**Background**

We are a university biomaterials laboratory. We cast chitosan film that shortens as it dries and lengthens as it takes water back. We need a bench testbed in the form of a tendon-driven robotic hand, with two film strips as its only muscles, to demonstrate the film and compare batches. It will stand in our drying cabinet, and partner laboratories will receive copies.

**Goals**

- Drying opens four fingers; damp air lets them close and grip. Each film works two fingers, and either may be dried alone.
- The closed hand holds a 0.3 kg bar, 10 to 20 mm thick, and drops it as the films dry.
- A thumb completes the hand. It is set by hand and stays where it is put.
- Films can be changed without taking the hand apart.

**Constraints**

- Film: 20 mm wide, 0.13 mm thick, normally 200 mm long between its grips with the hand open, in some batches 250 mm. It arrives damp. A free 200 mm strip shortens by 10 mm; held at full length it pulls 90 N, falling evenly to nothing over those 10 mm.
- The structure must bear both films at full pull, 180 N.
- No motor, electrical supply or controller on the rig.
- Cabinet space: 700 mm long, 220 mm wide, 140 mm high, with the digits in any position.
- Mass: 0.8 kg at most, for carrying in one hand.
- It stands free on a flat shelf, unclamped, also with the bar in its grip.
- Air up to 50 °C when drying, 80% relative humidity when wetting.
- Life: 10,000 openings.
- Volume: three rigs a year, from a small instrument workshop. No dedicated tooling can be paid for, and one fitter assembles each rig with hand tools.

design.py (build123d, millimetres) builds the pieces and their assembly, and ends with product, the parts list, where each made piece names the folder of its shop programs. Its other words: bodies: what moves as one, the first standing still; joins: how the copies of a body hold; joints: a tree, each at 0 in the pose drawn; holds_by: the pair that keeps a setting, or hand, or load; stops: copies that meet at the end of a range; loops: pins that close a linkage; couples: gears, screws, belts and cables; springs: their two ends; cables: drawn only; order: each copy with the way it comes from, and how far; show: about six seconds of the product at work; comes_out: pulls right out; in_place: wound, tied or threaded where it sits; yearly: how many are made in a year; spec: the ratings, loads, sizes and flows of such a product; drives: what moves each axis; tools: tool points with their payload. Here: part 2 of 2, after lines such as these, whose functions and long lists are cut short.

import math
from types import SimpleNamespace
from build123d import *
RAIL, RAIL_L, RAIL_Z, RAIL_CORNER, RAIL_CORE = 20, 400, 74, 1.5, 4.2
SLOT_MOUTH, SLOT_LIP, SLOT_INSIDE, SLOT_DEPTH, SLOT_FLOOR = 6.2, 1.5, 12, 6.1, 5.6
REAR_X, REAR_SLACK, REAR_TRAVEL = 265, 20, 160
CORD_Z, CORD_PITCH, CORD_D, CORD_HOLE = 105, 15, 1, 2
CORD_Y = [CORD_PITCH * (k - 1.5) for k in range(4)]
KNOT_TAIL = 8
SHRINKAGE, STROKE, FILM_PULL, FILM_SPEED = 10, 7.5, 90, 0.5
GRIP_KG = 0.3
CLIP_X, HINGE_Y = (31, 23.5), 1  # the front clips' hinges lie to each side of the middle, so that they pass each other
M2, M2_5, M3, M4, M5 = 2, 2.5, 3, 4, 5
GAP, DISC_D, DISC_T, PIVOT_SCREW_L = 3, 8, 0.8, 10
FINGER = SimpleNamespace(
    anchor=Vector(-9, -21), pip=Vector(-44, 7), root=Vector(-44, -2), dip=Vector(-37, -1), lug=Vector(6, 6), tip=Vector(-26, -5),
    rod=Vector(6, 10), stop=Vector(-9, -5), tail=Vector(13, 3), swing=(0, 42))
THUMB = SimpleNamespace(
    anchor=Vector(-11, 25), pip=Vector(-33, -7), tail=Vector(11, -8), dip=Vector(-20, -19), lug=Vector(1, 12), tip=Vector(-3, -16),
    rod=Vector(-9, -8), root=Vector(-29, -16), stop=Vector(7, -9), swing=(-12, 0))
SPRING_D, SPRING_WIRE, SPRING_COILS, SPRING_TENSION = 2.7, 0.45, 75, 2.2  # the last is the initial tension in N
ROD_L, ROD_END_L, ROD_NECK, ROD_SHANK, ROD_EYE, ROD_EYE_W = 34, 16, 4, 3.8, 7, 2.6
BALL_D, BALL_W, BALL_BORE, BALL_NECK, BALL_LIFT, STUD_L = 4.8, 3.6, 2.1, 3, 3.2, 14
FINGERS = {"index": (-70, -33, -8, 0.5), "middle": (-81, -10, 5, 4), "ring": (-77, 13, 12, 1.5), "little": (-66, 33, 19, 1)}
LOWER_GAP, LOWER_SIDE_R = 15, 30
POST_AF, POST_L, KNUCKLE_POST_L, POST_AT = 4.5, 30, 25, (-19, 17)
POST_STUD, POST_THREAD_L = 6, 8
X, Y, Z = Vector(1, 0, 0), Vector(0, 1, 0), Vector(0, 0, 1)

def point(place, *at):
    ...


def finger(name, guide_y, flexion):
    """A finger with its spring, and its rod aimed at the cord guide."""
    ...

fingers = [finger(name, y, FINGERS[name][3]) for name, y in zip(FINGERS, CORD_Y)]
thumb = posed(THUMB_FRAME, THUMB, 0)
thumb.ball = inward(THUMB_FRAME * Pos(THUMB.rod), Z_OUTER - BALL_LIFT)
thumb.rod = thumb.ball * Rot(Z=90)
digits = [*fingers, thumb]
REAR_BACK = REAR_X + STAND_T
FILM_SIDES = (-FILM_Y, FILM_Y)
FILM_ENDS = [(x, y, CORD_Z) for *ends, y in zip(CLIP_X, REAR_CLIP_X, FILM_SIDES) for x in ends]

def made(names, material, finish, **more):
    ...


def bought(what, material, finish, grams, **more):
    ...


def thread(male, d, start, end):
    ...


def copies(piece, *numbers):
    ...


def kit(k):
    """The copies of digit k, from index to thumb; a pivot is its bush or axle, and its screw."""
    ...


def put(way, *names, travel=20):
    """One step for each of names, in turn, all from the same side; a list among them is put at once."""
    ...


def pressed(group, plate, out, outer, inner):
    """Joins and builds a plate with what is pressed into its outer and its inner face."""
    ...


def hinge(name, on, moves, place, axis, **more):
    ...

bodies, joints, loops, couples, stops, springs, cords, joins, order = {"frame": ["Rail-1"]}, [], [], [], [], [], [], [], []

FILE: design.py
for k, (name, pose) in enumerate(zip([*FINGERS, "thumb"], digits)):
    c, out, back = kit(k), pose.axis, -pose.axis
    rod_way = point(pose.rod, X) - pose.rod.position
    bodies.update({f"{name} proximal": [c.proximal, c.stop, *c.pip, *c.root, c.balls[0], c.ball_screw],
                   f"{name} middle": [c.middle, *c.tail], f"{name} distal": [c.distal, *c.dip, *c.lug], f"{name} link": [c.link],
                   f"{name} coupler": [c.coupler], f"{name} rod": [*c.ends, c.stud]})
    knuckle = hinge(f"{name} knuckle", "frame", f"{name} proximal", pose.proximal, out)
    joints += [knuckle,
               hinge(f"{name} middle joint", f"{name} proximal", f"{name} middle", pose.middle, out),
               hinge(f"{name} end joint", f"{name} middle", f"{name} distal", pose.distal, out),
               hinge(f"{name} link", "frame", f"{name} link", pose.link, out),
               hinge(f"{name} coupler", f"{name} proximal", f"{name} coupler", pose.coupler, out)]
    loops += [{"between": [f"{name} link", f"{name} middle"], "at": pose.tail.position, "axis": out},
              {"between": [f"{name} coupler", f"{name} distal"], "at": pose.lug.position, "axis": out}]
    order.append({"group": f"{name} rod", "steps": [{"put": [c.ends[0], c.balls[0]]}, *put(rod_way, c.stud, [c.ends[1], c.balls[1]])]})
    pressed(f"{name} middle", c.middle, out, [], [c.tail[0]] if pose is thumb else [c.tail[0], c.posts[1]])
    pressed(f"{name} distal", c.distal, out, [c.lug[0]], [c.dip[0]])
    steps = [{"put": [f"@{name} bracket"]}]
    if pose is thumb:
        # The thumb is set by hand, from spread sideways to hanging just over the bench, and a dry wave washer keeps it there
        knuckle.update(range=list(THUMB.swing), holds_by=["Wave washer-1", c.proximal])
        stops += [{"joint": "thumb knuckle", "at": end, "between": [c.stop, c.bracket]} for end in THUMB.swing]
        bodies["thumb rod"].append(c.balls[1])
        joints.append(hinge("thumb rod", "thumb proximal", "thumb rod", pose.ball, out, slack=True))
        pressed("thumb bracket", c.bracket, out, [c.knuckle[0]], [c.anchor[0]])
        pressed("thumb proximal", c.proximal, out, [c.stop, c.root[0]], [c.pip[0]])
        steps += put(out, "Wave washer-1", "@thumb proximal", c.knuckle[1]) + put(back, "@thumb rod", c.ball_screw)
    else:
        # Film, clip, cord and rod draw the heel back and lift the finger; the return spring shuts it as the film lets go
        pair, eye = "AB"[k // 2], point(pose.rod, ROD_L, 0)
        pull = (rod_way - out * rod_way.dot(out)).normalized()
        reach = eye - finger(name, CORD_Y[k], FINGER.swing[1]).ball.position
        travel = reach.dot(pull) - math.sqrt(ROD_L ** 2 - reach.cross(pull).length ** 2)
        bodies[f"{name} proximal"].append(c.hub)
        bodies[f"{name} middle"].append(c.posts[1])
        bodies[f"{name} cord eye"] = [c.balls[1]]
        joints += [hinge(f"{name} rod", f"{name} proximal", f"{name} rod", pose.ball, out),
                   {"name": f"{name} cord", "type": "slide", "on": "frame", "moves": f"{name} cord eye", "at": eye, "axis": pull,
                    "slack": True}]
        loops.append({"between": [f"{name} rod", f"{name} cord eye"], "type": "ball", "at": eye, "axis": out})
        couples.append({"follows": f"{name} cord", "drive": f"film {pair}", "ratio": travel / STROKE, "cable": True})
        # The stop is the knuckle's, and reaches the clip through rod and cord
        stops.append({"joint": f"film {pair}", "at": -STROKE, "between": [c.stop, c.bracket]})
        springs.append({"copy": c.spring, "from": ["frame", pose.hooks[0]], "to": [f"{name} middle", pose.hooks[1]]})
        # This run and the Long or Short cord behind the guide are one cord, knotted through the rod's rear ball
        cords.append([[f"{name} cord eye", point(pose.rod, ROD_L + ROD_EYE / 2, 0), rod_way], ["frame", pose.guide, rod_way],
                      [f"front clip {pair}", pose.guide + X * (STROKE + CORD_D), X]])
        knot = point(pose.rod, ROD_L, -ROD_EYE / 2)
        cords.append([[f"{name} cord eye", knot, -Z], [f"{name} cord eye", knot - Z * KNOT_TAIL, -Z]])
        pressed(f"{name} bracket", c.bracket, out, [], [c.knuckle[0], c.anchor[0], c.posts[0]])
        pressed(f"{name} proximal", c.proximal, out, [c.stop, c.root[0]], [c.hub, c.pip[0]])
        steps += put(out, f"@{name} proximal", c.knuckle[1], f"@{name} rod", c.ball_screw)
    steps += put(back, f"@{name} middle", c.pip[1], c.link, [c.anchor[1], c.tail[1]])
    if pose is not thumb:
        # The spring slides in from the front, between the plates, and is stretched from one pin's groove to the other's
        steps.append({"put": [c.spring], "path": [Z * -SPRING_D, (pose.hooks[1] - pose.hooks[0]) * 1.2]})
    steps += put(out, f"@{name} distal", c.coupler, [c.root[1], c.lug[1]]) + put(back, c.dip[1])
    order.append({"group": name, "steps": steps})

FRONT_CLIPS, REAR_CLIPS = ["Pink clip-1", "Blue clip-1"], copies("Blue clip", 2, 3)
TIES = [*copies("Short tie", 1, 2), *copies("Long tie", 1, 2)]
CORDS = [*copies("Long cord", 1, 2), *copies("Short cord", 1, 2)]
GUIDES, INSERTS = copies("Cord guide", 1, 2, 3, 4), copies("Insert", 1, 2)
FOOT_NUTS = [copies("Foot nut", 1, 2), ["Foot nut-3", "Knuckle post-1"], copies("Foot nut", 4, 5), copies("Foot nut", 6, 7)]
BLACK_PLASTIC, BLACK_STEEL, BLACK_NICKEL = "#141414 plastic", "#141414 zinc steel", "#141414 nickel"
STAINLESS, TWINE = "stainless steel", "#d98c8c plastic"

product = {
    "name": "Chitosan-film hand test rig",
    "yearly": 3,
    "pieces": {
        **made(["Rail"], "aluminium 6063-T6", "aluminium"),
        **made(["Front stand", "Rear stand"], "PETG", BLACK_PLASTIC),
        **made(["Cord guide"], "acetal (POM)", "#d8d6d2 plastic"),
        **made(["Palm", "Lower plate", "Knuckle bracket", "Proximal", "Middle", "Distal", "Thumb bracket", "Thumb proximal",
                "Thumb middle", "Thumb distal"], "aluminium 5052-H32", "#141414 anodised aluminium"),
        **made(["Coupler", "S-link", "Thumb link"], "stainless steel 304", STAINLESS),
        **made(["Thumb coupler"], "steel C45", BLACK_STEEL),
        # Hubs, journals and hooks take a film of PTFE grease, which is not listed as a piece
        **made(["Pivot bush", "Friction bush", "Link bush", "Hub"], "brass C360", BLACK_NICKEL),
        **made(["Axle", "Spring pin", "Stop pin"], "stainless steel 303", STAINLESS),
        **made(["Return spring"], "spring steel", BLACK_STEEL),
        "Film": bought("cast chitosan film 0.13 x 20, neutralised and unstretched, conditioned at 80% RH", "chitosan", "#d2c898 plastic",
                       1, flexible=True),
        **{name: bought("braided polyester cord 1 mm, 250 N", "twine", TWINE, 0.1, flexible=True)
           for name in ("Short tie", "Long tie", "Short cord", "Long cord")},
        "Pink clip": bought("bag clip 48 mm", "PP", "#f0626c plastic", 4),
        "Blue clip": bought("bag clip 48 mm", "PP", "#3a96c8 plastic", 4),
        "Corner bracket": bought("corner bracket 2028 for 20 x 20 profile", "aluminium A380", "aluminium", 10),
        "Slot nut": bought("slot nut M5 for slot 6", "steel", "zinc steel", 2, threads=thread(False, M5, (0, 0, -1), (0, 0, 3.4))),
        "Anchor spacer": bought("round spacer 5.3 x 10 x 8", "aluminium 6061-T6", "#141414 anodised aluminium", 1.2),
        "Standoff": bought("hex standoff M2.5 x 15, female-female", "steel", BLACK_STEEL, 1.5,
                           threads=thread(False, M2_5, (0, 0, 0), (0, 0, LOWER_GAP))),
        "Knuckle post": bought("hex standoff M2.5 x 25, female-female", "steel", BLACK_STEEL, 2.5,
                               threads=thread(False, M2_5, (0, 0, 0), (0, 0, KNUCKLE_POST_L))),
        "Post": bought("hex standoff M2.5 x 30, male-female", "brass", "#55524c nickel", 4.4,
                       threads=[*thread(True, M2_5, (0, 0, 0), (0, 0, -POST_STUD)),
                                *thread(False, M2_5, (0, 0, POST_L), (0, 0, POST_L - POST_THREAD_L))]),
        "Rod end": bought("ball link M2, 4.8 ball", "PA6", BLACK_PLASTIC, 0.2,
                          threads=thread(False, M2, (ROD_END_L, 0, 0), (ROD_END_L - STUD_L / 2, 0, 0))),
        "Ball": bought("ball link M2, 4.8 ball", "steel", "nickel", 0.3),
        "Wave washer": bought("wave washer DIN 137 A4, 4.3 x 8 x 0.5, free height 1", "spring steel", "blackened steel", 0.14),
        # M2.5 screws take 0.3 N m and M2 screws 0.15, all with medium threadlocker, which is not listed as a piece
        "Pivot screw": bought("pan head screw M2.5 x 10 with captive washer 8 x 0.8", "stainless steel", STAINLESS, 0.9,
                              threads=thread(True, M2_5, (0, 0, 0), (0, 0, DISC_T - PIVOT_SCREW_L))),
        "Stud": {"bought": f"ROD M2x{STUD_L}", "finish": STAINLESS},
        "Rail screw": {"bought": "ISO4762 M5x20", "finish": BLACK_STEEL},
        "Anchor screw": {"bought": "ISO4762 M5x12", "finish": BLACK_STEEL},  # both screws in slot nuts take 2.5 N m
        "Lock screw": {"bought": "ISO4762 M5x10", "finish": STAINLESS},
        "Lock washer": {"bought": "ISO7089 M5", "finish": STAINLESS},
        "Corner screw": {"bought": "ISO4762 M4x16", "finish": STAINLESS},
        "Corner washer": {"bought": "ISO7089 M4", "finish": STAINLESS},
        "Corner nut": {"bought": "ISO4032 M4", "finish": STAINLESS},
        "Wrist screw": {"bought": "ISO7045 M3x8", "finish": BLACK_STEEL},
        "Insert": {"bought": "INSERT M3x6"},
        "Plate screw": {"bought": "ISO7045 M2.5x6", "finish": BLACK_STEEL},
        "Sunk screw": {"bought": "ISO10642 M2.5x10", "finish": BLACK_STEEL},
        "Foot nut": {"bought": "ISO4032 M2.5", "finish": BLACK_STEEL},
        "Link screw": {"bought": "ISO7045 M2.5x5", "finish": STAINLESS},
        "Ball screw": {"bought": "ISO7045 M2x8", "finish": BLACK_STEEL},
    },
    "bodies": {
        **bodies,
        # The rear clips hang on their ties, and go with the stand as long as the films are taut
        "rear stand": ["Rear stand-1", "Corner bracket-1", "Corner washer-1", "Corner screw-1", "Corner nut-1", "Slot nut-1",
                       "Lock washer-1", "Lock screw-1", "Anchor spacer-1", "Anchor screw-1", "Slot nut-2", *REAR_CLIPS, *TIES],
        "front clip A": [FRONT_CLIPS[0], *CORDS[:2]],
        "front clip B": [FRONT_CLIPS[1], *CORDS[2:]],
    },
    "joins": [
        *joins,
        *[[copy, "Front stand-1", "press"] for copy in GUIDES + INSERTS],  # the inserts are pressed in hot
        *[[tie, held, "tie"] for k, tie in enumerate(TIES) for held in ("Rear stand-1", REAR_CLIPS[k // 2])],
        *[[cord, FRONT_CLIPS[k // 2], "tie"] for k, cord in enumerate(CORDS)],
    ],
    "joints": [
        *[{"name": f"film {pair}", "type": "slide", "on": "frame", "moves": f"front clip {pair}", "at": (x, y, CORD_Z), "axis": X,
           "range": [-STROKE, 0], "holds_by": "load"} for pair, x, y in zip("AB", CLIP_X, FILM_SIDES)],
        # Forward, the rear stand slackens the films and meets no stop; it goes back and off the rail only with them unclipped
        {"name": "rear stand", "type": "slide", "on": "frame", "moves": "rear stand", "at": (REAR_X, 0, RAIL_Z), "axis": X,
         "range": [-REAR_SLACK, REAR_TRAVEL], "holds_by": ["Slot nut-2", "Rail-1"], "comes_out": True},
        *joints,
    ],
    "stops": stops,
    "loops": loops,
    "couples": couples,
    "springs": [
        *springs,
        *[{"copy": f"Film-{n + 1}", "from": ["rear stand", FILM_ENDS[2 * n + 1]], "to": [f"front clip {pair}", FILM_ENDS[2 * n]]}
          for n, pair in enumerate("AB")],
    ],
    # Each film shortens 5% as it dries, and lengthens again in damp air. Air of 50 C, which the plastics bear, is swept all along it.
    # Its peak is its pull when held at length, and its rating the mean pull over the stroke. Its speed is an estimate
    "drives": [{"joint": f"film {pair}", "by": [f"Film-{n + 1}", FRONT_CLIPS[n]], "rated": FILM_PULL * (1 - STROKE / SHRINKAGE / 2),
                "peak": FILM_PULL, "speed": FILM_SPEED} for n, pair in enumerate("AB")],
    # The load is a bar shut in between the four fingers and the lower plate. The springs hold it, and drop it as the films dry.
    # It lies 80 ahead of the front feet, and tips the free-standing rig with 24 kg mm against the 45 that hold it down.
    "tools": [{"on": f"Distal-{n}", "at": point(pose.distal, FINGER.tip), "payload_kg": GRIP_KG / len(fingers)}
              for n, pose in enumerate(fingers, 1)],
    # Nothing is electric: there is no supply rail, driver, sensor or stop button. These are the cords ahead of the guides, and their tails.
    "cables": [{"d": CORD_D, "finish": TWINE, "through": through} for through in cords],
    "order": [
        *order,
        {"put": ["Front stand-1"]},
        *put(-X, INSERTS, GUIDES),
        *put(X, "Rail-1"),
        *put(-X, "Palm-1", "Rail screw-1", copies("Wrist screw", 1, 2), travel=30),
        *put(-Z, copies("Standoff", 1, 2, 3)),
        *put(Z, copies("Plate screw", 1, 2, 3)),
        *[step for k, name in enumerate(FINGERS) for step in
          put(Z, f"@{name}", travel=50) + put(-Z, copies("Sunk screw", 2 * k + 1, 2 * k + 2)) + put(Z, FOOT_NUTS[k], travel=40)],
        *put(-Y, "@thumb", travel=40),
        *put(Z, ["Plate screw-4", "Plate screw-5", "Post-1", "Post-2"], copies("Plate screw", 6, 7)),
        *put(-Z, "Foot nut-8", "Lower plate-1", copies("Sunk screw", 9, 10, 11)),
        {"group": "rear stand", "steps": [{"put": ["Rear stand-1"]}, *put(X, "Corner bracket-1"),
                                          *put(-X, "Corner washer-1", "Corner screw-1"), *put(X, "Corner nut-1"),
                                          *put(-Z, "Lock washer-1", "Lock screw-1"), *put(Z, "Slot nut-1"),
                                          *put(Z, "Anchor spacer-1", "Anchor screw-1"),
                                          {"put": ["Slot nut-2"], "path": [Z * -SLOT_DEPTH, X * RAIL]}]},
        *put(X, "@rear stand", travel=170),
        # Each clip stands open while the film's tongue is laid round its lower jaw and its cords are tied on
        *[{"group": f"muscle {pair}", "steps": [{"put": [FRONT_CLIPS[n], REAR_CLIPS[n]]}, {"put": [f"Film-{n + 1}"], "in_place": "wound"}]}
          for n, pair in enumerate("AB")],
        *put(Z, "@muscle A", "@muscle B"),
        {"put": TIES + CORDS, "in_place": "tied"},
    ],
    "show": [
        {"move": {"film B": -STROKE}, "seconds": 1.5},
        {"move": {"film A": -STROKE, "film B": 0}, "seconds": 1.5},
        {"move": {"film A": 0}, "seconds": 1.2},
        {"move": {"film A": -STROKE, "film B": -STROKE}, "seconds": 1.5},
        {"move": {"film A": 0, "film B": 0}, "seconds": 1.5},
    ],
    "spec": {
        "grams": 550,
        # Both films at their full pull draw the stands together along the cords
        "loads": [{"on": "Front stand-1", "newtons": 2 * FILM_PULL, "way": X, "at": (0, 0, CORD_Z)},
                  {"on": "Rear stand-1", "newtons": 2 * FILM_PULL, "way": -X, "at": (REAR_BACK, 0, CORD_Z)},
                  {"joint": "rear stand", "newtons": 2 * FILM_PULL}],
    },
}
